# Crop-spraying drone for hire

**Who and why**
- A farm-equipment hire firm wants a battery-powered, multi-rotor crop-spraying drone for plots too small, wet or steep for a tractor.
- A new crew takes it out each day. It gets knocked, dropped on rough headlands and returned wet with chemicals.

**Spraying**
- Carries 10 litres of liquid.
- Delivers at least 3 litres a minute through flat-fan tips coded to ISO 10625.
- Outermost tips at least 2.4 m apart.
- Refills with the pack in place and the arms spread. Drains empty.

**Power**
- Uses the firm's own packs: 12 lithium cells, 44.4 V, 16 Ah, 160 x 90 x 130 mm, 4 kg.
- Hovers fully loaded for at least 8 minutes.

**Size and handling**
- At most 2.2 m across the blade tips when spread.
- Folds by hand, without tools and with its propellers on, to at most 1.0 m wide and 1.45 m high.
- At most 13 kg without pack and liquid.

**Hard use**
- Stays controllable with a full load and one motor stopped.
- A hand pushing down with 100 N on the end of a spread arm does no harm.
- Nor does a 50 N push up or down on the end of the spray gear.
- Survives a landing at three times its full weight on one side of the undercarriage.
- Withstands spray drift and a daily rinse with fresh water.
- The depot can change an arm, a leg or a motor with hand tools.

**Volume, cost and making**
- 150 a year. Mid-priced: cost matters, but less than days lost to repair.
- The maker has a general light-engineering shop with welding, machining, sheet and tube work and assembly. Regional suppliers offer castings, forgings, plastics, rubber, composites, electronics and finishing.

---

**1. What the drone must carry**

Liquid and pack weigh 14 kg. My budget for the rest is 10.1 kg, but I size the lift for 25.5 kg, or 250 N, in case the structure comes out heavier.

The structural cases are:
- 60 N of lift at each arm's end, with 118 N as proof load
- a hand's 100 N down at the same place
- 750 N on one skid, so 375 N a leg
- 50 N at a boom's tip

**2. Eight rotors, so that one may stop**

Six rotors would be cheaper. With one dead, balancing lift, tilt and yaw puts 62.5 N on each of four rotors and leaves the one opposite at zero, with nothing left to steer with. 

With eight, the balance is 2 x 45 + 35 + 2 x 43.6 + 2 x 18.9 = 250 N. No rotor exceeds 45 N of the 60 N expected at 5,100 rpm.

Motors stand 1,450 mm apart across the hub and 555 mm from their neighbours. Bought 530 mm carbon propellers leave about 19 mm between the closest tips. Each motor leans 3° to help its own yaw torque: 31 N x sin 3° x 0.725 m adds 1.2 N m to the propeller's 0.85.

**3. Arms that their own lift holds open**

- **Folding sideways** fails. Turned through a right angle, a 510 mm arm on a hinge at radius 225 puts its motor 557 mm from the centre, or 1.11 m across. Turned further, it soon meets its neighbour's hinge, 172 mm away.
- **Folding upward** makes the latch carry the lift: 30.6 N m over 55 mm is 556 N, vibrating all flight.
- **Folding downward** lets lift press the arm's root against its fork. Even the proof load, 60 N m over about 45 mm, is just 1.3 kN of compression.

The arm is 28 x 0.8 tube in 6061-T6. At the sleeve's mouth the proof load gives 118 N x 458 mm / 452 mm³ = 120 MPa, against a yield of 276. Carbon tube would be stiffer, but at the same wall saves only about 0.3 kg over all eight arms. Aluminium costs less and takes cross screws simply.

Disc springs on the hinge pin press the joint with 800 N. The friction, about 1.5 N m, brakes a dropped arm.

**4. A latch that shows whether it is shut**

A quarter-turn latch hooks a tab on the arm's root. Its fin lies along the arm when locked and across it when open, and two balls click into notches at each quarter turn.

A hand's 100 N at 500 mm puts 0.9 kN on the hook. The tab sees 0.9 kN x 6.7 mm / 29 mm³, about 208 MPa, before counting its root fillets. The latch's screw is the weak spot: 0.9 kN x 6 mm / 6.4 mm³ is about 840 MPa at its M5 thread, less whatever its shoulder and the deck's hole take. The usual A2-70 stainless yields at 450, so this screw is of 17-4PH stainless, hardened to yield at 1,170.

**5. Two plates and eight forks as the hub**

A cast hub would need a pattern and eight machined seats. I use two 1.5 mm plates of 7075, 45 mm apart, with a milled fork at each arm's root. Proof load puts 60 N m / 46.5 mm = 1.3 kN into each plate. Shared by four M3 screws, that is 72 MPa in the holes. Moulded ASA walls close the rim.

**6. Direct-drive motors open to cooling air**

Each propeller sits on its motor's bell, so there is no gearbox. The bought kit, 170 rpm/V, gives 0.056 N m per ampere: 0.85 N m in hover takes 15 A, and 1.6 N m at 60 N of lift takes 29 A. It is rated at 20 A, with 36 A for seconds.

An 8 mm shaft runs in two 688 bearings, and a clip under the lower one takes the lift. Vents cool the winding, at the price that only bearing shields and varnish keep water out.

**7. Legs set by the folded arms**

Folded pods hang about 17 mm above the ground, which fixes the hub's height. The legs are 22 x 0.8 tube, splayed 7°. A hard landing bends one by 375 N x sin 7° x 458 mm / 272 mm³ = 77 MPa. Each leg's socket shares three of a fork's screws, so its load goes straight into the fork.

The tank hangs between the legs on four M5 screws, with its outlet flush in the sump. Its filler stands 214 mm behind the centre, clear of the hub's edge at 172 mm and away from the pack.

**8. Booms that need a stay**

Two 18 mm booms of 7075 carry six 015 nozzles: 6 x 0.6 = 3.6 litres a minute at 3 bar. That takes 18 W from a pump shaft that gives 31 W.

A stop pin through the side tube ends the boom's swing, but can't hold a hand's push: 57 N m across the tube's walls is 3.5 kN, or about 580 MPa in its holes. A stay to its middle nozzle acts 304 mm from the pivot, so 50 N at the tip gives it 186 N. The 10 x 0.8 rod buckles near 400 N. The boom is weakest at the hose slot beside the stay: 25.2 N m / 112 mm³ = 225 MPa.

**9. Leads that survive folding**

Hover takes 3,200 W / 44.4 V = 72 A. A heavy-copper board feeds a fused outlet for each arm. Each arm's loom passes through fork and tube, and a loop in the hub gives the 53 mm that folding draws out. The pump's hoses slide through slack loops as the booms come down.

**How the pieces are made**

- **Routed sheet:** hub plates, and phenolic laminate tray, shelf, hatch cover, braces and pump plate. A new outline needs no tool.
- **Milled 6061:** forks, sleeves, pods, latches, leg sockets, knuckles, saddles and stay brackets. Inner corners get cutter radii.
- **Turned:** motor bases, bells, caps, posts, spacers, mast foot and stay ends in aluminium; pins and shafts in 420 steel, hardened and ground.
- **Sawn tube, mostly cross-drilled:** arms, legs, skids, lower frame, booms and stays.
- **Injection moulded:** rim walls, and ten glass-filled nylon tees in three sizes. Both need draft.
- **Rotationally moulded HDPE:** the tank, 3 mm thick, over its inserts. At 150 a year a blow mould would hardly pay.
- **Laser-cut:** foam gasket and stay lugs.
- **Others:** the power board in FR4, latch springs coiled from stainless wire, a mast sawn from 7075 bar, and skid pads cut from foam tube.
- **Bought:** motor kits, propellers, controllers, avionics, pump, nozzles, fittings, bearings, disc and wave springs, and fasteners.

**Assembly and service**

1. Screw forks and posts to the lower plate, and the landing frame beneath.
2. Fit the power board. Pin each finished arm in its fork and plug it in while the hub is open.
3. Add shelf, flight controller, rim walls and upper plate, then latches, hatch and tray.
4. Fit braces, stays, tank, pump and booms, and the propellers last.

To change an arm, take off tray and hatch cover, free its leads and draw the hinge pin. For a leg, undo its two bolts and the tees' screws, cut any aerial's tie, drop the skid, drive out the leg tee's pin and slide the leg down. A motor comes off with four screws and one plug.

**Check against the brief**

- **10 litres:** about 10.5 to the filler, an estimate; to be tested.
- **Flow:** 3.6 litres a minute by rating (at least 3); met. The 015 tips are green, as ISO 10625 asks.
- **Spray width:** 2.70 m (at least 2.4); met. The outer tips lie beyond the rotors, so drift is to be tested.
- **Refilling:** the cap's edge is 183 mm back, between the rear arms and behind the edges of hub (172) and pack (45); met.
- **Draining:** the sump empties through the pump, but pump and drip valves trap liquid in the hoses. A drain cock at the hose tee, their lowest point, isn't in the model yet; what then stays in pump and hoses is to be tested.
- **Pack:** its 160 mm fits the 167 between the strap slots, and its 90 the tray's 96; met.
- **Hover:** 80% of 16 Ah at 72 A gives 10.7 minutes; to be tested.
- **Spread:** 1.96 m (at most 2.2); met.
- **Folded:** 0.89 m wide (at most 1.0) and 1.30 m high (at most 1.45); sizes met. Latches and stay pins need no tools. Neighbouring blades cross, so each must lie about 10° askew, with a few millimetres to spare; clips to hold them so must be added. Folding all eight is to be tested.
- **Mass:** 10.1 kg budgeted, perhaps 11.6 kg built (at most 13); to be weighed. Take-off at 25.6 kg would pass the 25 kg line that many countries draw; the hire firm must say whether its crews may fly that.
- **One motor stopped:** balances on paper, but 45 N takes about 21 A from motors rated at 20, so the crew must land soon, in a time still to be worked out from the windings' heating; to be flown.
- **Hand on an arm:** 208 of 276 MPa at the tab and about 840 of 1,170 MPa in the latch's screw. At the pod's rim, 37 mm further out, these become 223 and 900. The tab holds on paper; the screw isn't shown to until its preload is added and its torque set. Both to be proof-loaded.
- **Push on a boom:** the stay holds, at 186 of 400 N. The tube's 225 of 503 MPa omits the slot's notch, which must be worked out; the nozzle clamp's grip and the stop pin's share are to be tested.
- **Hard landing:** the leg holds, at 77 of 276 MPa; tees, sockets and a sideways touchdown are to be tested.
- **Drift and rinsing:** hub and pods drain, but the open motors are the weak spot. They need sealed stainless bearings, and the power board a coating; to be tested.
- **Depot repair:** met; screws, plugs and pins need only hand tools.
- **Cost:** not costed; parts, moulds and labour must be priced for 150 a year before release.

design.py (build123d, millimetres) builds the pieces and their assembly, and ends with product, the parts list, where each made piece names the folder of its shop programs. Its other words: bodies: what moves as one, the first standing still; joins: how the copies of a body hold; joints: a tree, each at 0 in the pose drawn; stops: copies that meet at the end of a range; followers: pushed along until they touch; springs: their two ends; cables: drawn only; order: each copy with the way it comes from, and how far; show: about six seconds of the product at work; carries: the load of its use; yearly: how many are made in a year; spec: the ratings, loads, sizes and flows of such a product; drives: what moves each axis; tools: tool points with their payload; balances: it walks, flies, swims or balances. Part 1 of 4:

FILE: design.py
"""Folding eight-rotor crop sprayer, 10 litres. The nose points to -y, the booms lie along x."""
from functools import cache
from math import acos, atan2, cos, degrees, hypot, pi, radians, sin, sqrt, tan

from build123d import *


# Small screws
M3_TAP, M3_CLEAR, M3_SINK = 2.5, 3.4, 6.8
M3_DEEP, M3_DRILLED = 10, 12  # blind threads and their drilled holes
GLUE_GAP, CLAMP_GAP, BORE_GAP = 0.15, 0.06, 0.25  # on the diameter: a tube in its seat, in a slit clamp, and a spigot in its raw bore
TUBE_HOLE = 3.3  # for M3 across a tube

# Hub
ARMS, ARM_PITCH, FIRST_ARM = 8, 45, 22.5
NOSE_ARMS = (5, 6)
BELLY, PLATE_T, HUB_GAP = 562, 1.5, 45
HUB_FLOOR = BELLY + PLATE_T
HUB_ROOF = HUB_FLOOR + HUB_GAP
DECK = HUB_ROOF + PLATE_T
HUB_FLAT, LOBE_TIP, LOBE_ROOT_W, LOBE_TIP_W = 172, 210.5, 56, 45
BAY_R, LOBE_CORNER = 14, 3
WALL_INSET, WALL_T, WALL_DRAFT = 0.4, 2.4, 0.6
PEG_D, PEG_HOLE, PEG_H, PEG_POST, PEG_INSET, PEG_SPAN = 2.9, 3.1, 1.4, 4, 6.5, 60
HATCH, HATCH_R = (146, 84), 8  # under the tray, wide enough for a hand on each arm's plug
COVER_LAP, COVER_T, COVER_SCREW_SPAN, CLINCH_HOLE = 10, 1.5, (64, 52), 4.2
GASKET_T, GASKET_SQUEEZED = 2, 1.4
DRAIN_D, DRAIN_R = 4.8, 162  # in the lower plate behind each fork
TRAY, TRAY_T, TRAY_R, TRAY_LIFT = (190, 96), 3, 8, 5
TRAY_SCREWS = (174, 80)
TRAY_HOLE, TRAY_HOLE_PITCH, TRAY_ROWS = 11, 16, (42, 55)
TRAY_WINDOW, TRAY_PAD, TRAY_PADS_X = (5, 36), (18, 80, 2.5), (23, 73)
STRAP_W, STRAP_T, STRAP_SLOT, STRAP_SLOT_X = 25, 1.5, (5, 28), 86
POST_D, SPACER_D = 8, 6.5
VOLTS, VOLTS_FULL = 44.4, 50.4  # twelve lithium cells, nominal and charged
BOARD, BOARD_TAB, BOARD_T, BOARD_LIFT, BOARD_SCREWS = (176, 60), (80, 78), 2, 10, (70, 32)  # the tab's width and its reach from the middle
OUTLETS_X, OUTLET_PINS_Y, SOCKET_PINS = (65, 46), 22.5, (2.7, 7.2)  # the arm outlets; hole and pitch of an XT60's pins
XT60, XT60_NOSE, PLUG_END = (15.6, 8.2), (8, 15.4), 30  # section; where the socket's nose starts and ends, and the plug ends
BATTERY_PADS, BATTERY_PAD_HOLE = ((16, 62), (-16, 62)), 6.2  # plus and minus
SMALL_OUTLET_X, SMALL_OUTLET_L = 72, 15  # pump regulator on the right, power module on the left
SHELF, SHELF_T, SHELF_LIFT = (82, 44), 2, 12
BOARD_TOP = HUB_FLOOR + BOARD_LIFT + BOARD_T
SHELF_TOP = BOARD_TOP + SHELF_LIFT + SHELF_T
CONTROLLER, POWER_MODULE, RECEIVER, REGULATOR = (58, 39, 17), (28, 26, 11), (24, 26, 10), (40, 24, 10)
POWER_MODULE_AT, RECEIVER_AT, REGULATOR_AT = (-122, 0), (0, -80), (128, 0)  # on the lower plate
LARGE_GROMMET, SMALL_GROMMET = (8.5, 12), (5, 8)  # bore and panel hole
BATTERY_LEAD_D, LOOM_D, PHASE_LEAD_D, PUMP_LEAD_D = 8.5, 7, 3, 4  # 6 AWG, two 14 AWG in a braided sleeve, 16 AWG, twin 18 AWG
SIGNAL_D, SIGNAL_UP, COAX_D = 1.6, 4.5, 1.8  # the signal lead lies above its loom
LOOM_TIE_Y, LOOM_BEND = 66, 22
LOOM_Z = BOARD_TOP + XT60[1] / 2
PUMP_LEAD_AT, ANTENNA_LEAD_AT, LAMP_LEAD_AT, AERIAL_LEAD_AT = (120, -28), (-38, -152), (-130, 92), (0, -52)
MAST_AT, MAST_D, MAST_BORE, MAST_TOP = (0, -147), 5, 5.1, 800
FOOT_D, FOOT_T, FOOT_NECK, FOOT_H, FOOT_SEAT, FOOT_PCD = 26, 3, 11, 28, 20, 18
FOOT_SET_UP = 17  # the mast's set screw
ANTENNA, ANTENNA_CORNER, ANTENNA_SEAT, ANTENNA_COLLAR = (58, 58, 18), 13, 6, (7.5, 12)
AERIAL_UP, AERIAL_TURN, AERIAL_FOOT, AERIAL_WHIP, AERIAL_DROOP = 438, 75, (8, 8, 18), (4.5, 70), 45  # behind the rear legs
LAMP, LAMP_AT, LAMP_TURN = (30, 22, 14), (-98, 112), -40

# Arm folds; the arm's own frame has its origin on the hinge pin
HINGE_R, HINGE_Z, DIHEDRAL, FOLD = 225, 559, 8, 92
ARM_RISE, ARM_REACH = 33, 510  # from the pin to the tube's axis, and to the motor
ARM_D, ARM_WALL = 28, 0.8
FORK_W, FORK_BACK, FORK_NOSE, FORK_CHIN = 38, 175, LOBE_TIP + 0.05, 13  # the nose's step locates the fork on the lobe's tip
FORK_SCREW_R, FORK_SCREW_SPAN = (180, 205), 29
FORK_WINDOW, FORK_WINDOW_UP, FORK_WINDOW_R, FORK_WINDOW_EDGE = (22, 26), 28, 6.5, 1
FORK_POCKET, FORK_POCKET_R = (18, 33), 5.5  # through the cheeks
FORK_SLOT, FORK_SLOT_END = 18, 196  # between the rear screws, from plate to plate
LUG_R, PIN_D, PIN_PLAY, EAR_PLAY, EAR_LEAD = 6, 5, 0.04, 0.3, 0.8
HINGE_BUSH, BUSH_FLANGE, BUSH_PRESS = (7, 11), (11, 1), 0.04  # diameter and length of each
DISC_SPRING, DISC_STACK = (12, 4.2, 0.6), 2.8  # two nested pairs, 3.2 high when free
PIN_HEAD, PIN_KEY, PIN_THREAD, PIN_RELIEF = (8, 11.5), 4, (4, 10), (2.9, 1.6)
KEEL_W, KEEL_FLAT, KEEL_TOP, KEEL_END, KEEL_HEEL = 22, 12, 8, 15, 7
KEEL_HALF = KEEL_W / 2 + BUSH_FLANGE[1]
EAR_FACES = (-KEEL_HALF - EAR_PLAY, KEEL_HALF)  # the pin's head draws the keel against the second
SLEEVE_D, SLEEVE_END, SLEEVE_FLOOR, SLEEVE_FLAT, SLEEVE_SCREW_X = 33, 52, -2, 16.2, 32
LEAD_HOLE, KEEL_HOLLOW = 18, (12, 11.5, 34)  # the hollow's diameter, height above the pin and depth
LIP_T, LIP_W, LIP_TOP, LIP_BLEND, LIP_LEAD = 5, 7, 59, 5.5, (1.5, 5.8)
LATCH_R, LATCH, LATCH_CORNER, FIN, FIN_BOSS = 203, (38, 14, 8), 3, (5, 7), 13
LATCH_GROOVE, LATCH_GROOVE_DEEP, LATCH_DWELL, LATCH_FLARE = (7, 13.75), 5.8, 10, 15
LATCH_BORE, LATCH_WELL, LATCH_WELL_FLOOR = 6.1, 10.5, 5.5
DETENT_BALL, DETENT_R, DETENT_DEEP, DETENT_PLAY = 4, 5.1, 1.5, 0.1  # two balls on the fork, and V-notches under the latch
LATCH_LOW = HUB_ROOF + DETENT_BALL / 2 * (1 + sqrt(2)) - DETENT_DEEP
LATCH_LIFT = HUB_ROOF + DETENT_BALL - LATCH_LOW
LATCH_THREAD, LATCH_SHOULDER = (5, 0.8, 9.5), 16  # size, pitch and length on an ISO 7379 shoulder screw of 6
SPRING_WIRE, SPRING_D, SPRING_FREE, SPRING_COILS = 1, 8.6, 11, 3  # 25 N seated, which takes 11 N at the fin to click out
SPRING_FITTED = HUB_ROOF + LATCH_SHOULDER - LATCH_LOW - LATCH_WELL_FLOOR
LATCH_OPEN = 90

# Pods, motors and propellers; heights count from the tube's axis
ROLL = 3  # each motor leans to help its own yaw torque
POD_D, POD_LOW, POD_TOP, POD_WALL, POD_FLOOR = 74, -12, 10, 2, 1.5
NECK_D, NECK_FLAT, NECK_START, NECK_FLOOR, NECK_END, NECK_SCREW_X, NECK_HOLE = 32, 15.2, 41, 44, 76, 62, 14
FLUTES, FLUTE_D, FLUTE_DEEP, FLUTE_PITCH = 7, 3, 0.8, 7.5
MOTOR_PCD, POD_BOSS_R, POD_BLEND, NECK_BLEND = 66, 3.5, 3.5, 12
POD_DRAINS, POD_DRAIN_D, POD_DRAIN_PCD = 4, 5, 64
NECK_WAY, LOOM_WAY, SIGNAL_WAY = (4, -2), (6, -2), (4.6, 3.2)  # off the tube's axis, so that both leads pass one side of the cross screws
ESC, ESC_R, ESC_BOARD = (44, 42), 8, 5
MR60, MR60_PITCH, MR60_X, MR60_Y = (20, 8), 6.3, (-16, -8, -2, 10), -11  # section; start of socket, nose and plug's grip, and its end
BASE_D, BASE_T, PILOT_D, PILOT_H, SKIRT_TOP = 72, 2, MOTOR_PCD - 2 * POD_BOSS_R - 0.1, 1, 14.4
STEM_D, STEM_TOP, STEM_STEP, STEM_BORE = 20, 33.5, 24, 14
BASE_VENTS, BASE_VENT_D, BASE_VENT_PCD = 6, 12, 40
BEARING, BEARING_LAND, BEARING_PRESS = (8, 16, 5), 5.3, 0.01  # 688
PHASE_GROMMET, PHASE_VENT, NECK_BUSH_L = (9, BASE_VENT_D), 2, 8  # bore and hole, and which vent it takes
STATOR_D, STATOR_LOW, STATOR_H, SLOTS, TOOTH_W, YOKE_D, COIL_T = 50, 17.5, 15, 24, 2, 30, 0.9
MAGNETS, MAGNET_W, AIR_GAP, FLUX_BORE, RING_LOW = 28, 4.8, 0.4, 55.4, 15
BELL_D, BELL_LOW, BELL_RIM, BELL_TOP, BELL_ROOF, BELL_EDGE, PROP_SEAT = 58, 33, 35, 42, 39.5, 2.5, 43
BELL_WELL, BELL_HUB, BELL_HUB_LOW, BELL_NOSE, BELL_SEAT_D = 52, 24, 36.5, 10.4, 30
BELL_VENTS, BELL_VENT_D, BELL_VENT_PCD = 8, 9, 41
SHAFT_D, SHAFT_PRESS, SHAFT_END, SPIGOT_D, SPIGOT_H = BEARING[0] - 0.01, 0.02, 6, 10, 4.5  # g5, to slide in the inner rings
CLIP_GROOVE, CLIP_T = 6, 0.7  # DIN 6799 size 6
WAVE_T = 2  # the wave spring that preloads the bearings: 15 to 25 N over the tolerances of the stack
BELL_FOOT = STEM_TOP + WAVE_T
BASE_LOW = POD_TOP - PILOT_H
PROP_HUB, PROP_HUB_H, PROP_PCD, PROP_HOLES = 30, 4.4, 18, 6
CAP_D, CAP_H, CAP_WELL, CAP_WELL_DEEP, CAP_DISH = 26, 14.5, 6, 5, (8, 8)
# Blade: radius, trailing edge, leading edge, pitch angle, thickness
BLADE = [(7, -12, 12, 0, 3.6), (19, -13, 13, 2, 3.6), (32, -15, 15, 9, 4.2), (46, -22, 20, 18, 4.1), (62, -28, 23, 22, 3.9),
         (82, -29, 23, 20, 3.7), (110, -27, 22, 17, 3.3), (145, -24, 20, 13, 2.9), (180, -21, 17, 10.5, 2.5),
         (212, -17, 15, 9, 2.1), (238, -14, 12, 8, 1.8), (255, -11, 9, 7.5, 1.6), (265, -9, 2, 7, 1.4)]
# Along the chord from the leading edge: share of the thickness, and camber as a share of it
AEROFOIL = [(0, 0, 0), (0.08, 0.6, 0.24), (0.3, 1, 0.62), (0.55, 0.85, 0.66), (0.8, 0.42, 0.4), (1, 0, 0)]
BLADE_EDGE = 0.6
PROP_TURNS = (140, 42, 95, 23, 79, 83, 80, 96)

# Landing frame; a side's own frame has its origin on the skid and z up the legs
SKID_X, SKID_Z, SPLAY, LEG_Y = 243, 20, 7, 73
LEG_D, SKID_D, FRAME_D, TUBE_WALL, SIDE_WALL = 22, 20, 18, 0.8, 1.5
SKID_L, FOAM_D, FOAM_L, FOAM_START = 500, 2 * SKID_Z, 145, 97
LEG_TOP = (BELLY - SKID_Z) / cos(radians(SPLAY))
SIDE_UP, CROSS_Y, TUBE_GAP = 139, 27, 0.5
SOCKET_D, SOCKET_FLAT, SOCKET_L, SOCKET_FLOOR, SOCKET_VENT = 28, 13.3, 88, 8, 16
FLANGE_T, FLANGE_EAR, FLANGE_SINK = 6, 4.5, 0.5
LEG_BOLTS = (468, 500)
BRACE_T, BRACE_LOW, BRACE_MID, BRACE_TOP, BRACE_HALF, BRACE_ARM, BRACE_R = 3, 452, 484, 512, 84, 24, 20
TEE_WALL, TEE_GRIP, TEE_SLIT, TEE_EAR_T, TEE_EAR_R, TEE_DRAFT = 2.5, 19, 2, 3.5, 4.5, 2
TEE_LEAD, TEE_NUT_POCKET, TEE_PIN = 0.5, (5.7, 1.5), (3, 26)  # the pin places and clocks each ring on its tube

# Tank: flat faces between corners (x, y, z) of its right half, rounded by a radius
TANK_WALL, TANK_R, TANK_BLEND, SUMP, TANK_MID, TANK_SHOULDER, TANK_HALF = 3, 22, 7, 367, 470, 524, 134
TANK_FRONT = [(14, -32, SUMP), (74, -98, 386), (122, -106, 426), (60, -120, 420), (60, -120, 518), (TANK_HALF, -104, TANK_MID), (TANK_HALF, -104, TANK_SHOULDER)]
TANK_REAR = [(14, -4, SUMP), (70, 52, 386), (84, 60, 410), (70, 66, 460), (70, 66, TANK_SHOULDER),
             (TANK_HALF, -20, TANK_MID), (TANK_HALF, 52, 496), (TANK_HALF, 52, TANK_SHOULDER)]
PANEL_R, PANEL = 14, [(54, -110, 378), (40, -60, 400), (60, -134, 414), (60, -134, 514), (60, -70, 514)]
SPOUT_R, SPOUT_Z = 12, 526
SPOUT = [(32, 30, 476), (32, 70, 476), (32, 246, 500), (32, 246, SPOUT_Z), (32, 30, SPOUT_Z)]
PAD, PAD_R, TANK_SCREW_Y, TANK_SCREW_UP = (104, 36, 52), 8, 36, 468
TANK_INSERT, TANK_THREAD = (9, 11), (5, 0.8, 8.5)  # flats and length; size, pitch and depth
FILLER_Y, FILLER_HOLE, OUTLET_Y, OUTLET_HOLE = 214, 44, -18, 16
TANK_LOW, SPOUT_TOP = SUMP - TANK_R, SPOUT_Z + SPOUT_R
PUMP_HOSE, SPIGOT, BARB, HOSE_SQUEEZED = (12, 8), (8.4, 6), 9.2, 11.6  # outside and bore of the hose and of what it is pushed on

# Pump; its frame has its origin on the cross tube
PUMP_LEAN, PUMP_PLATE, PUMP_PLATE_T, PUMP_PLATE_X = 18, (124, 128), 3, 22
SADDLE_X, SADDLE_SPAN, SADDLE_W, SADDLE_WALL, SADDLE_GAP = (-24, 68), 30, 12, 3, 0.3
PUMP_FEET_X, PUMP_FEET_SPAN, DAMPER, PUMP_OFF = (2, 48), 80, (14, 6), 44
CAN_D, CAN_X, HEAD_X, HEAD_W, PORT_X, SWITCH_X, SWITCH_SCREWS = 48, (-8, 83), -62, 50, -40, -80, ((11, -7), (-11, 7))
PORT_SEAT, PORT_THREAD, PORT_L = 29, (14, 1.5, 8), 17  # from the pump's axis to the nut; the thread and the spigot's end count from there
HEAD_SCREW_SPAN, MOTOR_EAR_T, HOSE_TEE_DROP, HOSE_TEE_HALF, HOSE_TEE_SOCKET = 39, 6, 80, 28, (16, 32)
FEED_D, FEED_TIE_Y, FEED_TIE_W, FEED_TIE_T = 8, -34, 3, 1
FEED_LOOP, FEED_SKEW = 20, 45  # bore of the slack loop that a feed hose slides in, and its turn toward the nozzle
FEED_DROP = (FRAME_D + FEED_LOOP) / 2 + FEED_TIE_T

# Booms and stays; a boom's own frame has x along it and the nozzles toward -z
BOOM_D, BOOM_START, BOOM_END, NOZZLES_X = FRAME_D, 12, 1138, (62, 570, 1122)
KNUCKLE_R, KNUCKLE_SOCKET, KNUCKLE_FLAT, KNUCKLE_END, KNUCKLE_BOLT_X = 13, 23, 11, 50, 32
PIVOT_BUSH, PIVOT_FLANGE, PIVOT_PLAY = (20, 25), (26, 1), 0.2  # diameter and length of each; end play
PINCH_X, PINCH_EAR, PINCH_SLIT, PINCH_HALF, PINCH_BLEND, PINCH_REAR = -17.5, 4, 3, 5.5, 3.2, 6
STOP_PIN, STOP_Y, STOP_LUG = (4, 26), -16, 5
BOOM_DOWN, BOOM_UP, BOOM_POSE = SPLAY, 90, (90, 80)  # above level; right and left
HOSE_SLOT, HOSE_SLOT_OFF = (26, 8), 78
CLAMP_L, CLAMP_HALF, CLAMP_TOP, CLAMP_SCREW_UP, CLAMP_SCREW_SPAN = 20, 9.5, 20, 15.5, 10
PORT_DOWN, PORT_HALF, FITTING_L, BRANCH_DOWN, BRANCH_LEAN, TIP_DOWN = 22, 18, 14, 38, 25, 60
STAY_D, STAY_Y, STAY_OUT, STAY_UP = 10, -18, 3, 484
STAY_FOLDED, STAY_POSE = 3, (3, 24)  # from upright; right and left
END_D, TONGUE_T, TONGUE_L, END_L, END_SPIGOT, STAY_HOLE = 12, 5, 16, 30, 18, 4.1
EYE_UP, EYE_R, EYE_T = 34, 6, 3
BRACKET_T, BRACKET_H, BRACKET_SCREWS, BRACKET_DEEP, STAY_WASHER_T = 5, 11.6, (-12, -23), (6.5, 8), 0.8
STAY_PIN_TRAVEL = 10  # its ball then stands behind the lug

LOW = (Align.CENTER, Align.CENTER, Align.MIN)
HIGH = (Align.CENTER, Align.CENTER, Align.MAX)


# Frames
def azimuth(k):
    return FIRST_ARM + k * ARM_PITCH


def polar(radius, angle):
    return radius * cos(radians(angle)), radius * sin(radians(angle))


def point(frame, x=0, y=0, z=0):
    return [round(v, 3) for v in (frame * Pos(x, y, z)).position]


def way(frame, x, y, z):
    return [round(v, 5) for v in ((frame * Pos(x, y, z)).position - frame.position).normalized()]


def grid(size):
    return [(sx * size[0] / 2, sy * size[1] / 2) for sx in (1, -1) for sy in (1, -1)]


FLIP, TO_X, TO_Y = Rot(180, 0, 0), Rot(0, 90, 0), Rot(-90, 0, 0)
STATIONS = [Rot(0, 0, azimuth(k)) for k in range(ARMS)]
SPREAD = Pos(HINGE_R, 0, HINGE_Z) * Rot(0, -DIHEDRAL, 0)
ARM = [STATIONS[k] * SPREAD * Rot(0, FOLD * (k in NOSE_ARMS), 0) for k in range(ARMS)]
CW, CCW = range(0, ARMS, 2), range(1, ARMS, 2)
BLACK_ARMS = [k for k in range(ARMS) if k not in NOSE_ARMS]
POD = [ARM[k] * Pos(ARM_REACH, 0, ARM_RISE) * Rot(-ROLL if k in CW else ROLL, 0, 0) for k in range(ARMS)]
ROTOR = [POD[k] * Rot(0, 0, PROP_TURNS[k]) for k in range(ARMS)]
LATCHES = [STATIONS[k] * Pos(LATCH_R, 0, LATCH_LOW) * Rot(0, 0, LATCH_OPEN * (k in NOSE_ARMS)) for k in range(ARMS)]
HALVES = (Rot(0, 0, 0), Rot(0, 0, 180))  # right and left
SIDE = [half * Pos(SKID_X, 0, SKID_Z) * Rot(0, -SPLAY, 0) for half in HALVES]
LEGS = [side * Pos(0, y, 0) for side in SIDE for y in (LEG_Y, -LEG_Y)]
BOOM_X, _, BOOM_Z = point(SIDE[0], z=SIDE_UP)
STAY_X, _, STAY_Z = point(SIDE[0], STAY_OUT, 0, STAY_UP)
BOOM = [half * Pos(BOOM_X, 0, BOOM_Z) * Rot(0, -rise, 0) for half, rise in zip(HALVES, BOOM_POSE)]
STAY = [half * Pos(STAY_X, STAY_Y, STAY_Z) * Rot(0, lean - 90, 0) for half, lean in zip(HALVES, STAY_POSE)]
EYE_X, _, EYE_Z = point(Pos(BOOM_X, 0, BOOM_Z) * Rot(0, -BOOM_DOWN, 0), NOZZLES_X[1], 0, EYE_UP)
STAY_L = hypot(EYE_X - STAY_X, EYE_Z - STAY_Z)
STAY_DOWN = degrees(atan2(EYE_X - STAY_X, EYE_Z - STAY_Z))
BRACKET_MID = BRACKET_T + STAY_WASHER_T + TONGUE_T / 2
BRACKET = [side * Pos(STAY_OUT, STAY_Y + BRACKET_MID, STAY_UP) * Rot(90, 0, 0) for side in SIDE]
BRACE = [side * Plane((-SOCKET_FLAT - BRACE_T, 0, 0), x_dir=(0, 1, 0), z_dir=(1, 0, 0)).location for side in SIDE]
NOZZLE = [boom * Pos(x, 0, 0) for boom in BOOM for x in NOZZLES_X]
PUMP = Pos(0, CROSS_Y, BOOM_Z) * Rot(90 - PUMP_LEAN, 0, 0)  # z out of the plate, y up it
PUMP_AXIS = PUMP * Pos(0, 0, PUMP_OFF)
PUMP_FACE = FRAME_D / 2 + PUMP_PLATE_T
FORK_SCREWS = [(r, side * FORK_SCREW_SPAN / 2) for r in FORK_SCREW_R for side in (1, -1)]
PUMP_FEET = [(x, side * PUMP_FEET_SPAN / 2) for x in PUMP_FEET_X for side in (1, -1)]
SADDLE_SCREWS = [(x, side * SADDLE_SPAN / 2) for x in SADDLE_X for side in (1, -1)]
HEAD_SCREWS = grid((HEAD_SCREW_SPAN, HEAD_SCREW_SPAN))
MOTOR_SCREWS = [polar(MOTOR_PCD / 2, 45 + 90 * i) for i in range(4)]
FOOT_SCREWS = [polar(FOOT_PCD / 2, 90 + 120 * i) for i in range(3)]
COVER = tuple(size + 2 * COVER_LAP for size in HATCH)
COVER_SCREWS = grid((COVER_SCREW_SPAN[0], HATCH[1] + COVER_LAP)) + grid((HATCH[0] + COVER_LAP, COVER_SCREW_SPAN[1]))
QUARTERS = [(1, 1), (1, 1), (-1, 1), (-1, 1), (-1, -1), (-1, -1), (1, -1), (1, -1)]  # the signs of x and y at each arm
BEAM_ARMS = (0, 3, 4, 7)
OUTLETS = [Pos(sx * OUTLETS_X[k not in BEAM_ARMS], sy * OUTLET_PINS_Y, BOARD_TOP) * Rot(0, 0, sy * 90) for k, (sx, sy) in enumerate(QUARTERS)]
LOOM_TIES = [outlet * Pos(LOOM_TIE_Y - OUTLET_PINS_Y, 0, LOOM_Z - BOARD_TOP) for outlet in OUTLETS]


def belt(*circles):
    """The outline of a belt round circles (x, y, radius), given counter-clockwise; radius 0 is a corner."""
    pairs = list(zip(circles, circles[1:] + circles[:1]))
    normals = [atan2(b[1] - a[1], b[0] - a[0]) - acos((a[2] - b[2]) / hypot(b[0] - a[0], b[1] - a[1])) for a, b in pairs]
    rim = lambda c, angle: (c[0] + c[2] * cos(angle), c[1] + c[2] * sin(angle))
    with BuildSketch() as sketch:
        with BuildLine():
            for (a, b), normal, following in zip(pairs, normals, normals[1:] + normals[:1]):
                Line(rim(a, normal), rim(b, normal))
                if b[2]:
                    ThreePointArc(rim(b, normal), rim(b, normal + (following - normal) % (2 * pi) / 2), rim(b, following))
        make_face()
    return sketch.sketch


def turned(*profile):
    """A body of revolution about z through the points (radius, height)."""
    with BuildPart() as part:
        with BuildSketch(Plane.XZ):
            Polygon(*profile, align=None)
        revolve(axis=Axis.Z)
    return part.part


def tube(diameter, bore, length, holes=()):
    """A tube along z from 0; holes are (height, angle, diameter) right across it."""
    with BuildPart() as part:
        with BuildSketch():
            Circle(diameter / 2)
            Circle(bore / 2, mode=Mode.SUBTRACT)
        extrude(amount=length)
        for height, angle, size in holes:
            with Locations(Pos(0, 0, height) * Rot(0, 0, angle) * TO_X):
                Cylinder(size / 2, 2 * diameter, mode=Mode.SUBTRACT)
    return part.part


def tapped(depth=M3_DEEP, drilled=M3_DRILLED):
    """The room of a blind M3 hole, down from z = 0."""
    cone = M3_TAP / 2 / tan(radians(70))
    return turned((0, 0), (0, -drilled - cone), (M3_TAP / 2, -drilled), (M3_TAP / 2, -depth), (1.5, -depth), (1.5, 0))


def sunk(depth):
    """The room of a countersunk M3 hole, down from z = 0."""
    return turned((0, 1.2), (0, -depth), (M3_CLEAR / 2, -depth), (M3_CLEAR / 2, (M3_CLEAR - M3_SINK) / 2), (M3_SINK / 2 + 1.2, 1.2))


# Hub
@cache
def hub_outline():
    root = (HUB_FLAT - LOBE_ROOT_W / 2 * sin(radians(FIRST_ARM))) / cos(radians(FIRST_ARM))
    lobe = [(root, -LOBE_ROOT_W / 2), (LOBE_TIP, -LOBE_TIP_W / 2), (LOBE_TIP, LOBE_TIP_W / 2), (root, LOBE_ROOT_W / 2)]
    with BuildSketch() as sketch:
        Polygon(*[tuple((station * Pos(*corner)).position)[:2] for station in STATIONS for corner in lobe], align=None)
        fillet([v for v in sketch.vertices() if hypot(v.X, v.Y) < LOBE_TIP], BAY_R)
        fillet([v for v in sketch.vertices() if hypot(v.X, v.Y) > LOBE_TIP], LOBE_CORNER)
    return sketch.sketch


PEGS = [(HUB_FLAT - PEG_INSET, side * PEG_SPAN / 2) for side in (1, -1)]
RIM_HOLES = {M3_CLEAR: [point(s, *p)[:2] for s in STATIONS for p in FORK_SCREWS] + grid(TRAY_SCREWS),
             PEG_HOLE: [point(Rot(0, 0, k * ARM_PITCH), *p)[:2] for k in range(ARMS) for p in PEGS]}
LOWER_HOLES = {**RIM_HOLES, M3_CLEAR: RIM_HOLES[M3_CLEAR] + grid(BOARD_SCREWS), SMALL_GROMMET[1]: [PUMP_LEAD_AT, AERIAL_LEAD_AT],
               DRAIN_D: [polar(DRAIN_R, azimuth(k)) for k in range(ARMS)] + [point(tie)[:2] for tie in LOOM_TIES]}
UPPER_HOLES = {**RIM_HOLES, M3_CLEAR: RIM_HOLES[M3_CLEAR] + [point(Pos(*MAST_AT), *p)[:2] for p in FOOT_SCREWS],
               LATCH_BORE: [polar(LATCH_R, azimuth(k)) for k in range(ARMS)], CLINCH_HOLE: COVER_SCREWS,
               SMALL_GROMMET[1]: [ANTENNA_LEAD_AT, LAMP_LEAD_AT], LARGE_GROMMET[1]: BATTERY_PADS}
COVER_HOLES = {M3_CLEAR: COVER_SCREWS}
TRAY_HOLES = {M3_CLEAR: grid(TRAY_SCREWS),
              TRAY_HOLE: [(side * x, (i - (4 - row % 2) / 2) * TRAY_HOLE_PITCH) for side in (1, -1) for row, x in enumerate(TRAY_ROWS) for i in range(5 - row % 2)]}
SHELF_HOLES = {M3_CLEAR: grid(BOARD_SCREWS)}
PUMP_PLATE_HOLES = {M3_CLEAR: SADDLE_SCREWS, 4.5: PUMP_FEET}
BRACE_HOLES = {M3_CLEAR: [(side * LEG_Y, up) for side in (1, -1) for up in LEG_BOLTS],
               5.8: [(side * TANK_SCREW_Y, TANK_SCREW_UP) for side in (1, -1)]}
BRACE_SUNK = [(STAY_Y + BRACKET_MID - BRACKET_H / 2, STAY_UP + up) for up in BRACKET_SCREWS]


def plate(outline, thickness, holes, windows=None):
    with BuildPart() as part:
        extrude(outline, amount=thickness)
        if windows:
            extrude(windows, amount=thickness, mode=Mode.SUBTRACT)
        for diameter, places in holes.items():
            with Locations(*[tuple(p) for p in places]):
                Cylinder(diameter / 2, thickness, align=LOW, mode=Mode.SUBTRACT)
    return part.part


def rounded(size, radius, x=0):
    with BuildSketch() as sketch:
        with Locations((x, 0)):
            RectangleRounded(*size, radius)
    return sketch.sketch


def tray_slots():
    with BuildSketch() as sketch:
        with Locations((STRAP_SLOT_X, 0), (-STRAP_SLOT_X, 0)):
            SlotOverall(STRAP_SLOT[1] + STRAP_SLOT[0], STRAP_SLOT[0], rotation=90)
        SlotOverall(TRAY_WINDOW[1], TRAY_WINDOW[0], rotation=90)
    return sketch.sketch


def make_lower_plate():
    return plate(hub_outline(), PLATE_T, LOWER_HOLES)


def deck_windows():
    """The hatch, and across each latch's pivot the slot that keeps its two balls."""
    with BuildSketch() as sketch:
        RectangleRounded(*HATCH, HATCH_R)
        with PolarLocations(LATCH_R, ARMS, FIRST_ARM):
            SlotCenterToCenter(2 * DETENT_R, DETENT_BALL + DETENT_PLAY, rotation=90)
    return sketch.sketch


def make_upper_plate():
    return plate(hub_outline(), PLATE_T, UPPER_HOLES, deck_windows())


def cover_outline():
    return rounded(COVER, HATCH_R + COVER_LAP)


def make_hatch_cover():
    return plate(cover_outline(), COVER_T, COVER_HOLES)


def make_hatch_gasket():
    return plate(cover_outline(), GASKET_T, COVER_HOLES, rounded(HATCH, HATCH_R))


def make_battery_tray():
    return plate(rounded(TRAY, TRAY_R), TRAY_T, TRAY_HOLES, tray_slots())


def make_avionics_shelf():
    return plate(rounded(SHELF, TRAY_R), SHELF_T, SHELF_HOLES)


def wall_section(shrink):
    """The rim wall between two forks, thinned on every face by shrink."""
    edge = LOBE_TIP - LOBE_CORNER - shrink
    cheek = FORK_W / 2 + 0.2
    with BuildSketch() as sketch:
        add(offset(hub_outline(), -WALL_INSET - shrink, mode=Mode.PRIVATE))
        add(offset(hub_outline(), -WALL_INSET - WALL_T + shrink, mode=Mode.PRIVATE), mode=Mode.SUBTRACT)
        ends = [point(Rot(0, 0, side * FIRST_ARM), r, -side * t)[:2] for side, r, t in
                ((-1, FORK_BACK - 20, cheek), (-1, edge, cheek), (-1, edge, 60), (1, edge, 60), (1, edge, cheek), (1, FORK_BACK - 20, cheek))]
        Polygon(*map(tuple, ends), align=None, mode=Mode.INTERSECT)
    return sketch.sketch


def make_rim_wall():
    lean = HUB_GAP * tan(radians(WALL_DRAFT))
    foot, head = wall_section(0), wall_section(lean)
    with BuildPart() as part:
        loft([foot.face(), Pos(0, 0, HUB_GAP) * head.face()], ruled=True)
        with BuildSketch():
            with Locations(*[(x + PEG_INSET / 3, y) for x, y in PEGS]):
                Rectangle(PEG_INSET * 0.8, WALL_T - 0.4)
        extrude(amount=HUB_GAP, taper=WALL_DRAFT)
        with Locations(*PEGS):
            Cone(PEG_POST / 2, PEG_POST / 2 - lean, HUB_GAP, align=LOW)
        with Locations(*[(x, y, HUB_GAP) for x, y in PEGS]):
            Cone(PEG_D / 2, PEG_D / 2 - 0.2, PEG_H, align=LOW)
        with Locations(*PEGS):
            Cone(PEG_D / 2 - 0.2, PEG_D / 2, PEG_H, align=HIGH)
    return part.part


def make_hub_post():
    with BuildPart() as part:
        Cylinder(POST_D / 2, HUB_GAP, align=LOW)
        with Locations(Pos(0, 0, HUB_GAP), FLIP):
            add(tapped(), mode=Mode.SUBTRACT)
    return part.part


def make_short_spacer():
    return tube(SPACER_D, M3_CLEAR, TRAY_LIFT)


def make_long_spacer():
    return tube(SPACER_D, M3_CLEAR, SHELF_LIFT)


def board_corners(inset=0):
    """The board with its tab for the battery's leads, counter-clockwise."""
    x, y, tab, reach = BOARD[0] / 2 - inset, BOARD[1] / 2 - inset, BOARD_TAB[0] / 2 - inset, BOARD_TAB[1] - inset
    return [(x, -y), (x, y), (tab, y), (tab, reach), (-tab, reach), (-tab, y), (-x, y), (-x, -y)]


def make_power_board():
    with BuildPart() as part:
        with BuildSketch():
            Polygon(*board_corners(), align=None)
            with Locations(*grid(BOARD_SCREWS)):
                Circle(1.6, mode=Mode.SUBTRACT)
            with Locations(*BATTERY_PADS):
                Circle(BATTERY_PAD_HOLE / 2, mode=Mode.SUBTRACT)
            with Locations(*[tuple(point(outlet)[:2]) for outlet in OUTLETS]):
                with GridLocations(SOCKET_PINS[1], 0, 2, 1):
                    Circle(SOCKET_PINS[0] / 2, mode=Mode.SUBTRACT)
        extrude(amount=BOARD_T)
    return part.part


def make_mast_foot():
    bore = MAST_BORE / 2
    with BuildPart() as part:
        add(turned((0, 0), (FOOT_D / 2, 0), (FOOT_D / 2, FOOT_T), (FOOT_NECK / 2, FOOT_T), (FOOT_NECK / 2, FOOT_H - 6), (FOOT_NECK / 2 - 1, FOOT_H),
                   (bore, FOOT_H), (bore, FOOT_H - FOOT_SEAT), (0, FOOT_H - FOOT_SEAT)))
        with Locations(*FOOT_SCREWS):
            Cylinder(M3_CLEAR / 2, FOOT_T, align=LOW, mode=Mode.SUBTRACT)
        with Locations(Pos(0, 0, FOOT_SET_UP) * TO_X):
            Cylinder(1.5, FOOT_NECK, align=LOW, mode=Mode.SUBTRACT)
    return part.part


MAST_LOW = DECK + FOOT_H - FOOT_SEAT


def make_mast():
    with BuildPart() as part:
        Cylinder(MAST_D / 2, MAST_TOP - MAST_LOW, align=LOW)
    return part.part


# Arm folds; a fork's origin is on its pin
FORK_LOW, FORK_TOP = HUB_FLOOR - HINGE_Z, HUB_ROOF - HINGE_Z
FORK_HOLES = [(r - HINGE_R, t) for r, t in FORK_SCREWS]
FORK_POCKET_AT = (sum(FORK_SCREW_R) / 2 - HINGE_R, (FORK_LOW + FORK_TOP) / 2)


def fork_profile():
    """The fork from the side: the block between the plates, its nose and the round ear."""
    along_arm = lambda u, w: tuple((Rot(0, 0, DIHEDRAL) * Pos(u, w)).position)[:2]
    chin = along_arm(-LUG_R, -FORK_CHIN)
    brow = -LUG_R / cos(radians(DIHEDRAL)) - FORK_TOP * tan(radians(DIHEDRAL))
    back, nose = FORK_BACK - HINGE_R, FORK_NOSE - HINGE_R
    with BuildSketch() as sketch:
        with BuildLine():
            Polyline(along_arm(0, LUG_R), along_arm(-LUG_R, LUG_R), (brow, FORK_TOP), (back, FORK_TOP), (back, FORK_LOW), (nose, FORK_LOW),
                     (nose, chin[1]), chin, along_arm(-LUG_R, -LUG_R), along_arm(0, -LUG_R))
            ThreePointArc(along_arm(0, -LUG_R), along_arm(LUG_R, 0), along_arm(0, LUG_R))
        make_face()
    return sketch.sketch


def fork_slot():
    length = 2 * (FORK_SLOT_END - FORK_BACK)
    return rounded((length, FORK_SLOT), FORK_POCKET_R, FORK_BACK - HINGE_R)


def make_fork():
    along_arm = Rot(0, -DIHEDRAL, 0)
    face, (near, far) = Plane(along_arm * Plane.YZ.offset(-LUG_R).location), EAR_FACES
    with BuildPart() as part:
        with BuildSketch(Plane.XZ):
            add(fork_profile())
            Circle(PIN_D / 2, mode=Mode.SUBTRACT)
            with Locations(FORK_POCKET_AT):
                RectangleRounded(*FORK_POCKET, FORK_POCKET_R, mode=Mode.SUBTRACT)
        extrude(amount=FORK_W / 2, both=True)
        with BuildSketch(Plane(along_arm)):
            Polygon((-LUG_R, near), (LUG_R - EAR_LEAD, near), (LUG_R + EAR_LEAD, near - 2 * EAR_LEAD), (LUG_R + EAR_LEAD, far + 2 * EAR_LEAD),
                    (LUG_R - EAR_LEAD, far), (-LUG_R, far), align=None)
        extrude(amount=1.5 * LUG_R, both=True, mode=Mode.SUBTRACT)
        with Locations(Rot(90, 0, 0)):
            Cylinder(PIN_HEAD[0] / 2, FORK_W, align=LOW, mode=Mode.SUBTRACT)
        with BuildSketch(face) as window:
            with Locations((0, FORK_WINDOW_UP)):
                RectangleRounded(*FORK_WINDOW, FORK_WINDOW_R)
        extrude(amount=FORK_BACK - HINGE_R - 5, mode=Mode.SUBTRACT)
        extrude(offset(window.sketch, FORK_WINDOW_EDGE, mode=Mode.PRIVATE), amount=FORK_WINDOW_EDGE, dir=-face.z_dir, taper=45, mode=Mode.SUBTRACT)
        extrude(fork_slot(), amount=FORK_TOP, mode=Mode.SUBTRACT)
        with Locations(*[Pos(x, y, FORK_TOP) for x, y in FORK_HOLES], *[Pos(x, y, FORK_LOW) * FLIP for x, y in FORK_HOLES]):
            add(tapped(), mode=Mode.SUBTRACT)
        with Locations((LATCH_R - HINGE_R, 0, FORK_TOP)):
            Cylinder(LATCH_THREAD[0] / 2, 15, align=HIGH, mode=Mode.SUBTRACT)
    return part.part


PIN_SHANK = KEEL_HALF + FORK_W / 2 - 0.5


def make_hinge_pin():
    """The head slides in the first ear and bears on the keel's bush at z = 0; disc springs under the nut keep 800 N on both flanges, for 1.5 N m of friction."""
    shank, end = (PIN_D - PIN_PLAY) / 2, -PIN_SHANK - PIN_THREAD[1]
    thread, relief = PIN_THREAD[0] / 2, PIN_RELIEF[0] / 2
    head, high = (PIN_HEAD[0] - PIN_PLAY) / 2, PIN_HEAD[1]
    with BuildPart() as part:
        add(turned((0, end), (thread - 0.5, end), (thread, end + 0.5), (thread, -PIN_SHANK - PIN_RELIEF[1]), (relief, -PIN_SHANK - PIN_RELIEF[1]),
                   (relief, -PIN_SHANK), (shank - 0.3, -PIN_SHANK), (shank, 0.3 - PIN_SHANK), (shank, 0), (head - 0.3, 0), (head, 0.3),
                   (head, high - 0.5), (head - 0.5, high), (0, high)))
        with Locations((0, 0, high)):
            Cylinder(PIN_KEY / 2, 3.5, align=HIGH, mode=Mode.SUBTRACT)
        with BuildSketch(Plane.XY.offset(high)):
            RegularPolygon(PIN_KEY / 2 + 0.02, 6, major_radius=False)
        extrude(amount=-2.5, mode=Mode.SUBTRACT)
    return part.part


def sleeve_section():
    """The sleeve along the tube: the round body, flanks and keel, with a flat on top for the screw."""
    with BuildSketch() as sketch:
        add(belt((0, ARM_RISE, SLEEVE_D / 2), (-KEEL_W / 2, KEEL_TOP, 0), (KEEL_W / 2, KEEL_TOP, 0)))
        with Locations((0, -LUG_R)):
            Rectangle(KEEL_W, LUG_R + KEEL_TOP, align=(Align.CENTER, Align.MIN))
        with Locations((0, ARM_RISE + SLEEVE_FLAT)):
            Rectangle(SLEEVE_D, 1, align=(Align.CENTER, Align.MIN), mode=Mode.SUBTRACT)
    return sketch.sketch


def lip_section():
    """The root's rim, with the tab that the latch hooks over."""
    with BuildSketch() as sketch:
        with Locations((0, ARM_RISE)):
            Circle(SLEEVE_D / 2)
            RectangleRounded(LIP_W, LIP_TOP - ARM_RISE, 1.5, align=(Align.CENTER, Align.MIN))
        fillet([v for v in sketch.vertices() if ARM_RISE + 1 < v.Y < ARM_RISE + SLEEVE_D / 2], LIP_BLEND)
    return sketch.sketch


def sleeve_side():
    """The sleeve from the side: the heel that rolls on the fork, the flat that stops it, the sloping keel."""
    top, heel = LIP_TOP + 1, KEEL_HEEL - LUG_R
    on_stop = lambda x, off: (off - x * cos(radians(FOLD))) / sin(radians(FOLD))
    return belt((heel, on_stop(heel, heel), KEEL_HEEL), (KEEL_FLAT, on_stop(KEEL_FLAT, -LUG_R), 0), (SLEEVE_END, KEEL_END, 0), (SLEEVE_END, top, 0), (-LUG_R, top, 0))


def lip_leads():
    """The two corners that are cut off the tab, for the latch's hook to ride up; seen from above."""
    x, y, lead = LIP_T - LUG_R, LIP_W / 2, LIP_LEAD[0]
    return [[(x - 2 * lead, side * (y + lead)), (x + lead, side * (y - 2 * lead)), (x + lead, side * (y + lead))][::side] for side in (1, -1)]


SLEEVE_SCREW_L = 35


def make_sleeve():
    root, bore = Plane.YZ.offset(-LUG_R), (ARM_D + GLUE_GAP) / 2
    with BuildPart() as part:
        extrude(root * sleeve_section(), amount=SLEEVE_END + LUG_R)
        extrude(root * lip_section(), amount=LIP_T)
        extrude(Plane.XZ * sleeve_side(), amount=SLEEVE_D, both=True, mode=Mode.INTERSECT)
        with Locations(Pos(0, 0, ARM_RISE) * TO_X):
            add(turned((0, -LUG_R), (LEAD_HOLE / 2 + 0.5, -LUG_R), (LEAD_HOLE / 2, 0.5 - LUG_R), (LEAD_HOLE / 2, SLEEVE_FLOOR), (bore, SLEEVE_FLOOR),
                       (bore, SLEEVE_END - 0.4), (bore + 0.4, SLEEVE_END), (0, SLEEVE_END)), mode=Mode.SUBTRACT)
        with Locations(Pos(-LUG_R, 0, KEEL_HOLLOW[1]) * TO_X):
            Cylinder(KEEL_HOLLOW[0] / 2, KEEL_HOLLOW[2], align=LOW, mode=Mode.SUBTRACT)
        with BuildSketch(Plane.XY.offset(LIP_TOP - LIP_LEAD[1])):
            for corner in lip_leads():
                Polygon(*corner, align=None)
        extrude(amount=LIP_LEAD[1], mode=Mode.SUBTRACT)
        with Locations(TO_Y):
            Cylinder(HINGE_BUSH[0] / 2, SLEEVE_D, mode=Mode.SUBTRACT)
        with Locations((SLEEVE_SCREW_X, 0, ARM_RISE)):
            Cylinder(M3_CLEAR / 2, SLEEVE_D, align=LOW, mode=Mode.SUBTRACT)
            Cylinder(1.5, ARM_RISE, align=HIGH, mode=Mode.SUBTRACT)
    return part.part


def latch_fin():
    with BuildSketch() as sketch:
        SlotOverall(LATCH[0], FIN[0])
        Circle(FIN_BOSS / 2)
        fillet([v for v in sketch.vertices() if abs(v.X) < FIN_BOSS / 2], 3.5)
    return sketch.sketch


def latch_hooks():
    """Inside the hooks: round for LATCH_DWELL degrees each way, then flaring as a lead-in that draws a sagging arm up to its stop."""
    (x, y), far = polar(LATCH_GROOVE[1], LATCH_DWELL), LATCH[1]
    wide = x + (far - y) * tan(radians(LATCH_FLARE))
    with BuildSketch() as sketch:
        Circle(LATCH_GROOVE[1])
        with PolarLocations(0, 2):
            Polygon((x, y), (wide, far), (-wide, far), (-x, y), align=None)
    return sketch.sketch


def make_latch():
    with BuildPart() as part:
        extrude(rounded(LATCH[:2], LATCH_CORNER), amount=LATCH[2])
        extrude(latch_fin(), amount=LATCH[2] + FIN[1])
        with BuildSketch():
            add(latch_hooks())
            Circle(LATCH_GROOVE[0], mode=Mode.SUBTRACT)
        extrude(amount=LATCH_GROOVE_DEEP, mode=Mode.SUBTRACT)
        for across in (Plane.XZ, Plane.YZ):  # the notches: locked and open
            with BuildSketch(across):
                Polygon((-DETENT_DEEP, 0), (DETENT_DEEP, 0), (0, DETENT_DEEP), align=None)
            extrude(amount=LATCH_GROOVE[0] + 1, both=True, mode=Mode.SUBTRACT)
        with Locations((0, 0, LATCH[2] + FIN[1])):
            CounterBoreHole(LATCH_BORE / 2, LATCH_WELL / 2, LATCH[2] + FIN[1] - LATCH_WELL_FLOOR)
    return part.part


def make_latch_spring():
    return tube(SPRING_D, SPRING_D - 2 * SPRING_WIRE, SPRING_FITTED)


ARM_L = ARM_REACH - NECK_FLOOR - SLEEVE_FLOOR


def arm_holes(roll):
    return [(SLEEVE_SCREW_X - SLEEVE_FLOOR, 0, TUBE_HOLE), (ARM_REACH - NECK_SCREW_X - SLEEVE_FLOOR, roll, TUBE_HOLE)]


def make_arm_tube_cw():
    return tube(ARM_D, ARM_D - 2 * ARM_WALL, ARM_L, arm_holes(-ROLL))


def make_arm_tube_ccw():
    return tube(ARM_D, ARM_D - 2 * ARM_WALL, ARM_L, arm_holes(ROLL))


# Pods, motors and propellers
FLUTE_PLACES = [polar(POD_D / 2 + FLUTE_D / 2 - FLUTE_DEEP, side * (90 + (i - FLUTES // 2) * FLUTE_PITCH)) for side in (1, -1) for i in range(FLUTES)]
POD_DRAIN_PLACES = [polar(POD_DRAIN_PCD / 2, 360 / POD_DRAINS * i) for i in range(POD_DRAINS)]
NECK_BUSH_SEAT = Pos(-NECK_FLOOR, *NECK_WAY) * TO_X


def pod_outline():
    with BuildSketch() as sketch:
        Circle(POD_D / 2)
        Rectangle(NECK_START, NECK_D, align=(Align.MAX, Align.CENTER))
        fillet([v for v in sketch.vertices() if -NECK_START + 1 < v.X < 0], NECK_BLEND)
    return sketch.sketch


def pod_cavity():
    with BuildSketch() as sketch:
        Circle(POD_D / 2 - POD_WALL)
        with Locations(*MOTOR_SCREWS):
            Circle(POD_BOSS_R, mode=Mode.SUBTRACT)
        fillet([v for v in sketch.vertices() if min(abs(v.X), abs(v.Y)) > 1 and hypot(v.X, v.Y) > MOTOR_PCD / 2], POD_BLEND)
    return sketch.sketch


def neck_section():
    with BuildSketch() as sketch:
        Circle(NECK_D / 2)
        Rectangle(NECK_D + 1, 2 * NECK_FLAT, mode=Mode.INTERSECT)
    return sketch.sketch

def make_pod():
    bore = (ARM_D + GLUE_GAP) / 2
    with BuildPart() as part:
        extrude(Plane.XY.offset(POD_LOW) * pod_outline(), amount=POD_TOP - POD_LOW)
        extrude(Plane.YZ.offset(-NECK_END) * neck_section(), amount=NECK_END - NECK_START)
        extrude(Plane.XY.offset(POD_LOW + POD_FLOOR) * pod_cavity(), amount=POD_TOP - POD_LOW, mode=Mode.SUBTRACT)
        with Locations(*FLUTE_PLACES):
            Cylinder(FLUTE_D / 2, NECK_D, mode=Mode.SUBTRACT)
        with Locations(*[(x, y, POD_TOP) for x, y in MOTOR_SCREWS]):
            add(tapped(), mode=Mode.SUBTRACT)
        with Locations(Rot(0, -90, 0)):
            add(turned((0, NECK_FLOOR), (bore, NECK_FLOOR), (bore, NECK_END - 0.4), (bore + 0.4, NECK_END), (0, NECK_END)), mode=Mode.SUBTRACT)
        with Locations(NECK_BUSH_SEAT):
            Cylinder(NECK_HOLE / 2, NECK_HOLE, align=LOW, mode=Mode.SUBTRACT)
        with Locations(*[(x, y, POD_LOW) for x, y in POD_DRAIN_PLACES]):
            Cylinder(POD_DRAIN_D / 2, POD_FLOOR, align=LOW, mode=Mode.SUBTRACT)
        with Locations((-NECK_SCREW_X, 0, 0)):
            Cylinder(M3_CLEAR / 2, NECK_D, mode=Mode.SUBTRACT)
    return part.part


BASE_VENT_PLACES = [polar(BASE_VENT_PCD / 2, 360 / BASE_VENTS * i) for i in range(BASE_VENTS)]
BELL_VENT_PLACES = [polar(BELL_VENT_PCD / 2, 360 / BELL_VENTS * (i + 0.5)) for i in range(BELL_VENTS)]
PROP_SCREWS = [(side * PROP_PCD / 2, 0) for side in (1, -1)]
PROP_HOLE_PLACES = [polar(PROP_PCD / 2, 360 / PROP_HOLES * i) for i in range(PROP_HOLES)]


def make_motor_base():
    seat, wide, top, stem = (BEARING[1] - BEARING_PRESS) / 2, BEARING[2], POD_TOP + BASE_T, (STEM_D - 0.04) / 2
    with BuildPart() as part:
        add(turned((seat + 0.3, BASE_LOW), (PILOT_D / 2, BASE_LOW), (PILOT_D / 2, POD_TOP), (BASE_D / 2, POD_TOP), (BASE_D / 2, top),
                   (BELL_D / 2, top), (BELL_D / 2, SKIRT_TOP), (FLUX_BORE / 2, SKIRT_TOP), (FLUX_BORE / 2, top), (STEM_STEP / 2, top),
                   (STEM_STEP / 2, STATOR_LOW), (stem, STATOR_LOW), (stem, STEM_TOP - 0.5), (stem - 0.5, STEM_TOP), (seat + 0.3, STEM_TOP), (seat, STEM_TOP - 0.3),
                   (seat, STEM_TOP - wide), (STEM_BORE / 2, STEM_TOP - wide), (STEM_BORE / 2, BASE_LOW + wide), (seat, BASE_LOW + wide), (seat, BASE_LOW + 0.3)))
        with Locations(*BASE_VENT_PLACES):
            Cylinder(BASE_VENT_D / 2, top, align=LOW, mode=Mode.SUBTRACT)
        with Locations(*MOTOR_SCREWS):
            Cylinder(M3_CLEAR / 2, top, align=LOW, mode=Mode.SUBTRACT)
    return part.part


def make_motor_bell():
    bore, spigot, rim = (SHAFT_D - SHAFT_PRESS) / 2, (FLUX_BORE - 0.04) / 2, BELL_D / 2
    with BuildPart() as part:
        add(turned((bore, BELL_FOOT), (BELL_NOSE / 2, BELL_FOOT), (BELL_NOSE / 2, BELL_HUB_LOW), (BELL_HUB / 2, BELL_HUB_LOW), (BELL_HUB / 2, BELL_ROOF),
                   (BELL_WELL / 2, BELL_ROOF), (BELL_WELL / 2, BELL_LOW), (spigot - 0.3, BELL_LOW), (spigot, BELL_LOW + 0.3), (spigot, BELL_RIM), (rim, BELL_RIM),
                   (rim, BELL_TOP - BELL_EDGE), (rim - BELL_EDGE, BELL_TOP), (BELL_SEAT_D / 2, BELL_TOP), (BELL_SEAT_D / 2, PROP_SEAT), (bore, PROP_SEAT)))
        with Locations(*BELL_VENT_PLACES):
            Cylinder(BELL_VENT_D / 2, PROP_SEAT, align=LOW, mode=Mode.SUBTRACT)
        with Locations(*PROP_SCREWS):
            Cylinder(1.5, PROP_SEAT, align=LOW, mode=Mode.SUBTRACT)
    return part.part


GROOVE_W = CLIP_T + 0.1
GROOVE_LOW = BASE_LOW - CLIP_T
GROOVE_TOP = GROOVE_LOW + GROOVE_W


def make_motor_shaft():
    shaft, groove, head, top = SHAFT_D / 2, CLIP_GROOVE / 2, (SPIGOT_D - 0.05) / 2, PROP_SEAT + SPIGOT_H - 0.5
    return turned((0, SHAFT_END), (shaft - 0.4, SHAFT_END), (shaft, SHAFT_END + 0.4), (shaft, GROOVE_LOW), (groove, GROOVE_LOW), (groove, GROOVE_TOP),
                  (shaft, GROOVE_TOP), (shaft, PROP_SEAT), (head, PROP_SEAT), (head, top - 0.5), (head - 0.5, top), (0, top))


def make_propeller_cap():
    with BuildPart() as part:
        add(turned((0, 0), (CAP_D / 2, 0), (CAP_D / 2, CAP_H - 0.5), (CAP_D / 2 - 0.5, CAP_H), (CAP_DISH[0] / 2, CAP_H), (CAP_DISH[0] / 2, CAP_H - CAP_DISH[1]), (0, CAP_H - CAP_DISH[1])))
        with Locations(*[(x, y, CAP_H) for x, y in PROP_SCREWS]):
            CounterBoreHole(M3_CLEAR / 2, CAP_WELL / 2, CAP_WELL_DEEP)
    return part.part


def blade_line(row, side):
    """A blade section's upper face (side 1), mean line (0) or lower face (-1), from the leading edge back."""
    radius, trail, lead, pitch, thick = row
    chord = [(lead + (trail - lead) * share, full, camber) for share, full, camber in AEROFOIL]
    bow = min(pitch / 6, 1)
    return [Vector(radius, y, PROP_HUB_H / 2 + y * tan(radians(pitch)) + bow * camber * thick + side * (BLADE_EDGE + full * (thick - BLADE_EDGE)) / 2) for y, full, camber in chord]


def chord_spline(points):
    return Edge.make_spline(points, parameters=[share for share, _, _ in AEROFOIL])


def blade_section(row):
    upper, lower = blade_line(row, 1), blade_line(row, -1)
    return Face(Wire([chord_spline(upper), Edge.make_line(upper[-1], lower[-1]), chord_spline(lower), Edge.make_line(lower[0], upper[0])]))


@cache
def blades():
    """Hub and two blades that turn counter-clockwise, 21 x 8 inches, without holes."""
    with BuildPart() as blade:
        loft([blade_section(row) for row in BLADE])
    with BuildPart() as part:
        add(turned((0, 0), (PROP_HUB / 2 - 0.1, 0), (PROP_HUB / 2, PROP_HUB_H / 2), (PROP_HUB / 2 - 0.1, PROP_HUB_H), (0, PROP_HUB_H)))
        with PolarLocations(0, 2):
            add(blade.part)
    return part.part


def make_propeller_ccw():
    with BuildPart() as part:
        add(blades())
        Cylinder(SPIGOT_D / 2, PROP_HUB_H, align=LOW, mode=Mode.SUBTRACT)
        with Locations(*PROP_HOLE_PLACES):
            Cylinder(M3_CLEAR / 2, PROP_HUB_H, align=LOW, mode=Mode.SUBTRACT)
    return part.part


def make_propeller_cw():
    with BuildPart() as part:
        add(mirror(make_propeller_ccw(), about=Plane.XZ, mode=Mode.PRIVATE))
    return part.part


# Landing frame
LEG_LOW = SKID_D / 2 + TUBE_GAP
LEG_L = LEG_TOP - SOCKET_FLOOR - LEG_LOW
SIDE_L = 2 * (LEG_Y - LEG_D / 2 - TUBE_GAP)
CROSS_L = 2 * (BOOM_X - FRAME_D / 2 - TUBE_GAP)
LEG_HOLES = [(up - LEG_LOW, 0, TUBE_HOLE) for up in LEG_BOLTS] + [(SIDE_UP - LEG_LOW, 0, TEE_PIN[0])]
SKID_HOLES = [(SKID_L / 2 + side * LEG_Y, 0, TEE_PIN[0]) for side in (1, -1)]
BOOM_SWING = (BOOM_UP - BOOM_DOWN) / 2  # each way from the stop pin
SIDE_HOLES = [(SIDE_L / 2 + CROSS_Y, side * BOOM_SWING, TEE_PIN[0]) for side in (1, -1)]  # one for the right side, one for the left
STOP_HOLE = (SIDE_L / 2 + STOP_Y, 0, STOP_PIN[0])
SOCKET_PLUMB = Rot(0, SPLAY, 0)  # the hub's axes in a socket's own


def flange_screws(hand):
    """Three of the fork's four screws, from the socket's top centre; the leaning leg covers the fourth."""
    top = Vector(*point(SIDE[0], 0, hand * LEG_Y, LEG_TOP))
    station = Rot(0, 0, hand * FIRST_ARM)
    places = [(FORK_SCREW_R[1], hand), (FORK_SCREW_R[0], hand), (FORK_SCREW_R[0], -hand)][::hand]
    return [tuple(Vector(*point(station, r, side * FORK_SCREW_SPAN / 2)) - top)[:2] for r, side in places]


def flange_seat(x):
    """How far a flange screw's head lies under the hub."""
    return FLANGE_T / cos(radians(SPLAY)) - x * tan(radians(SPLAY)) - FLANGE_SINK


def socket_section():
    with BuildSketch() as sketch:
        Circle(SOCKET_D / 2)
        Rectangle(2 * SOCKET_FLAT, SOCKET_D + 1, mode=Mode.INTERSECT)
    return sketch.sketch


def flange_outline(hand):
    ears = [(point(SOCKET_PLUMB, x, y, -FLANGE_T)[0], y, FLANGE_EAR) for x, y in flange_screws(hand)]
    return belt(*ears, (0, 0, SOCKET_D / 2 + 0.5))


def leg_socket(hand):
    bore = (LEG_D + GLUE_GAP) / 2
    with BuildPart() as part:
        extrude(Plane.XY.offset(-FLANGE_T) * flange_outline(hand), amount=2 * FLANGE_T)
        extrude(socket_section(), amount=-SOCKET_L)
        split(bisect_by=Plane(SOCKET_PLUMB), keep=Keep.BOTTOM)
        add(turned((0, FLANGE_T), (0, -SOCKET_L), (bore + 0.4, -SOCKET_L), (bore, 0.4 - SOCKET_L), (bore, -SOCKET_FLOOR), (SOCKET_VENT / 2, -SOCKET_FLOOR),
                   (SOCKET_VENT / 2, FLANGE_T)), mode=Mode.SUBTRACT)
        with Locations(*[SOCKET_PLUMB * Pos(x, y, -flange_seat(x)) * FLIP for x, y in flange_screws(hand)]):
            add(sunk(2 * FLANGE_T), mode=Mode.SUBTRACT)
        with Locations(*[Pos(0, 0, up - LEG_TOP) * TO_X for up in LEG_BOLTS]):
            Cylinder(M3_CLEAR / 2, SOCKET_D, mode=Mode.SUBTRACT)
    return part.part


def make_leg_socket_a():
    return leg_socket(1)


def make_leg_socket_b():
    return leg_socket(-1)


def make_leg():
    return tube(LEG_D, LEG_D - 2 * TUBE_WALL, LEG_L, LEG_HOLES)


def make_skid():
    return tube(SKID_D, SKID_D - 2 * TUBE_WALL, SKID_L, SKID_HOLES)


def make_skid_foam():
    return tube(FOAM_D, SKID_D, FOAM_L)
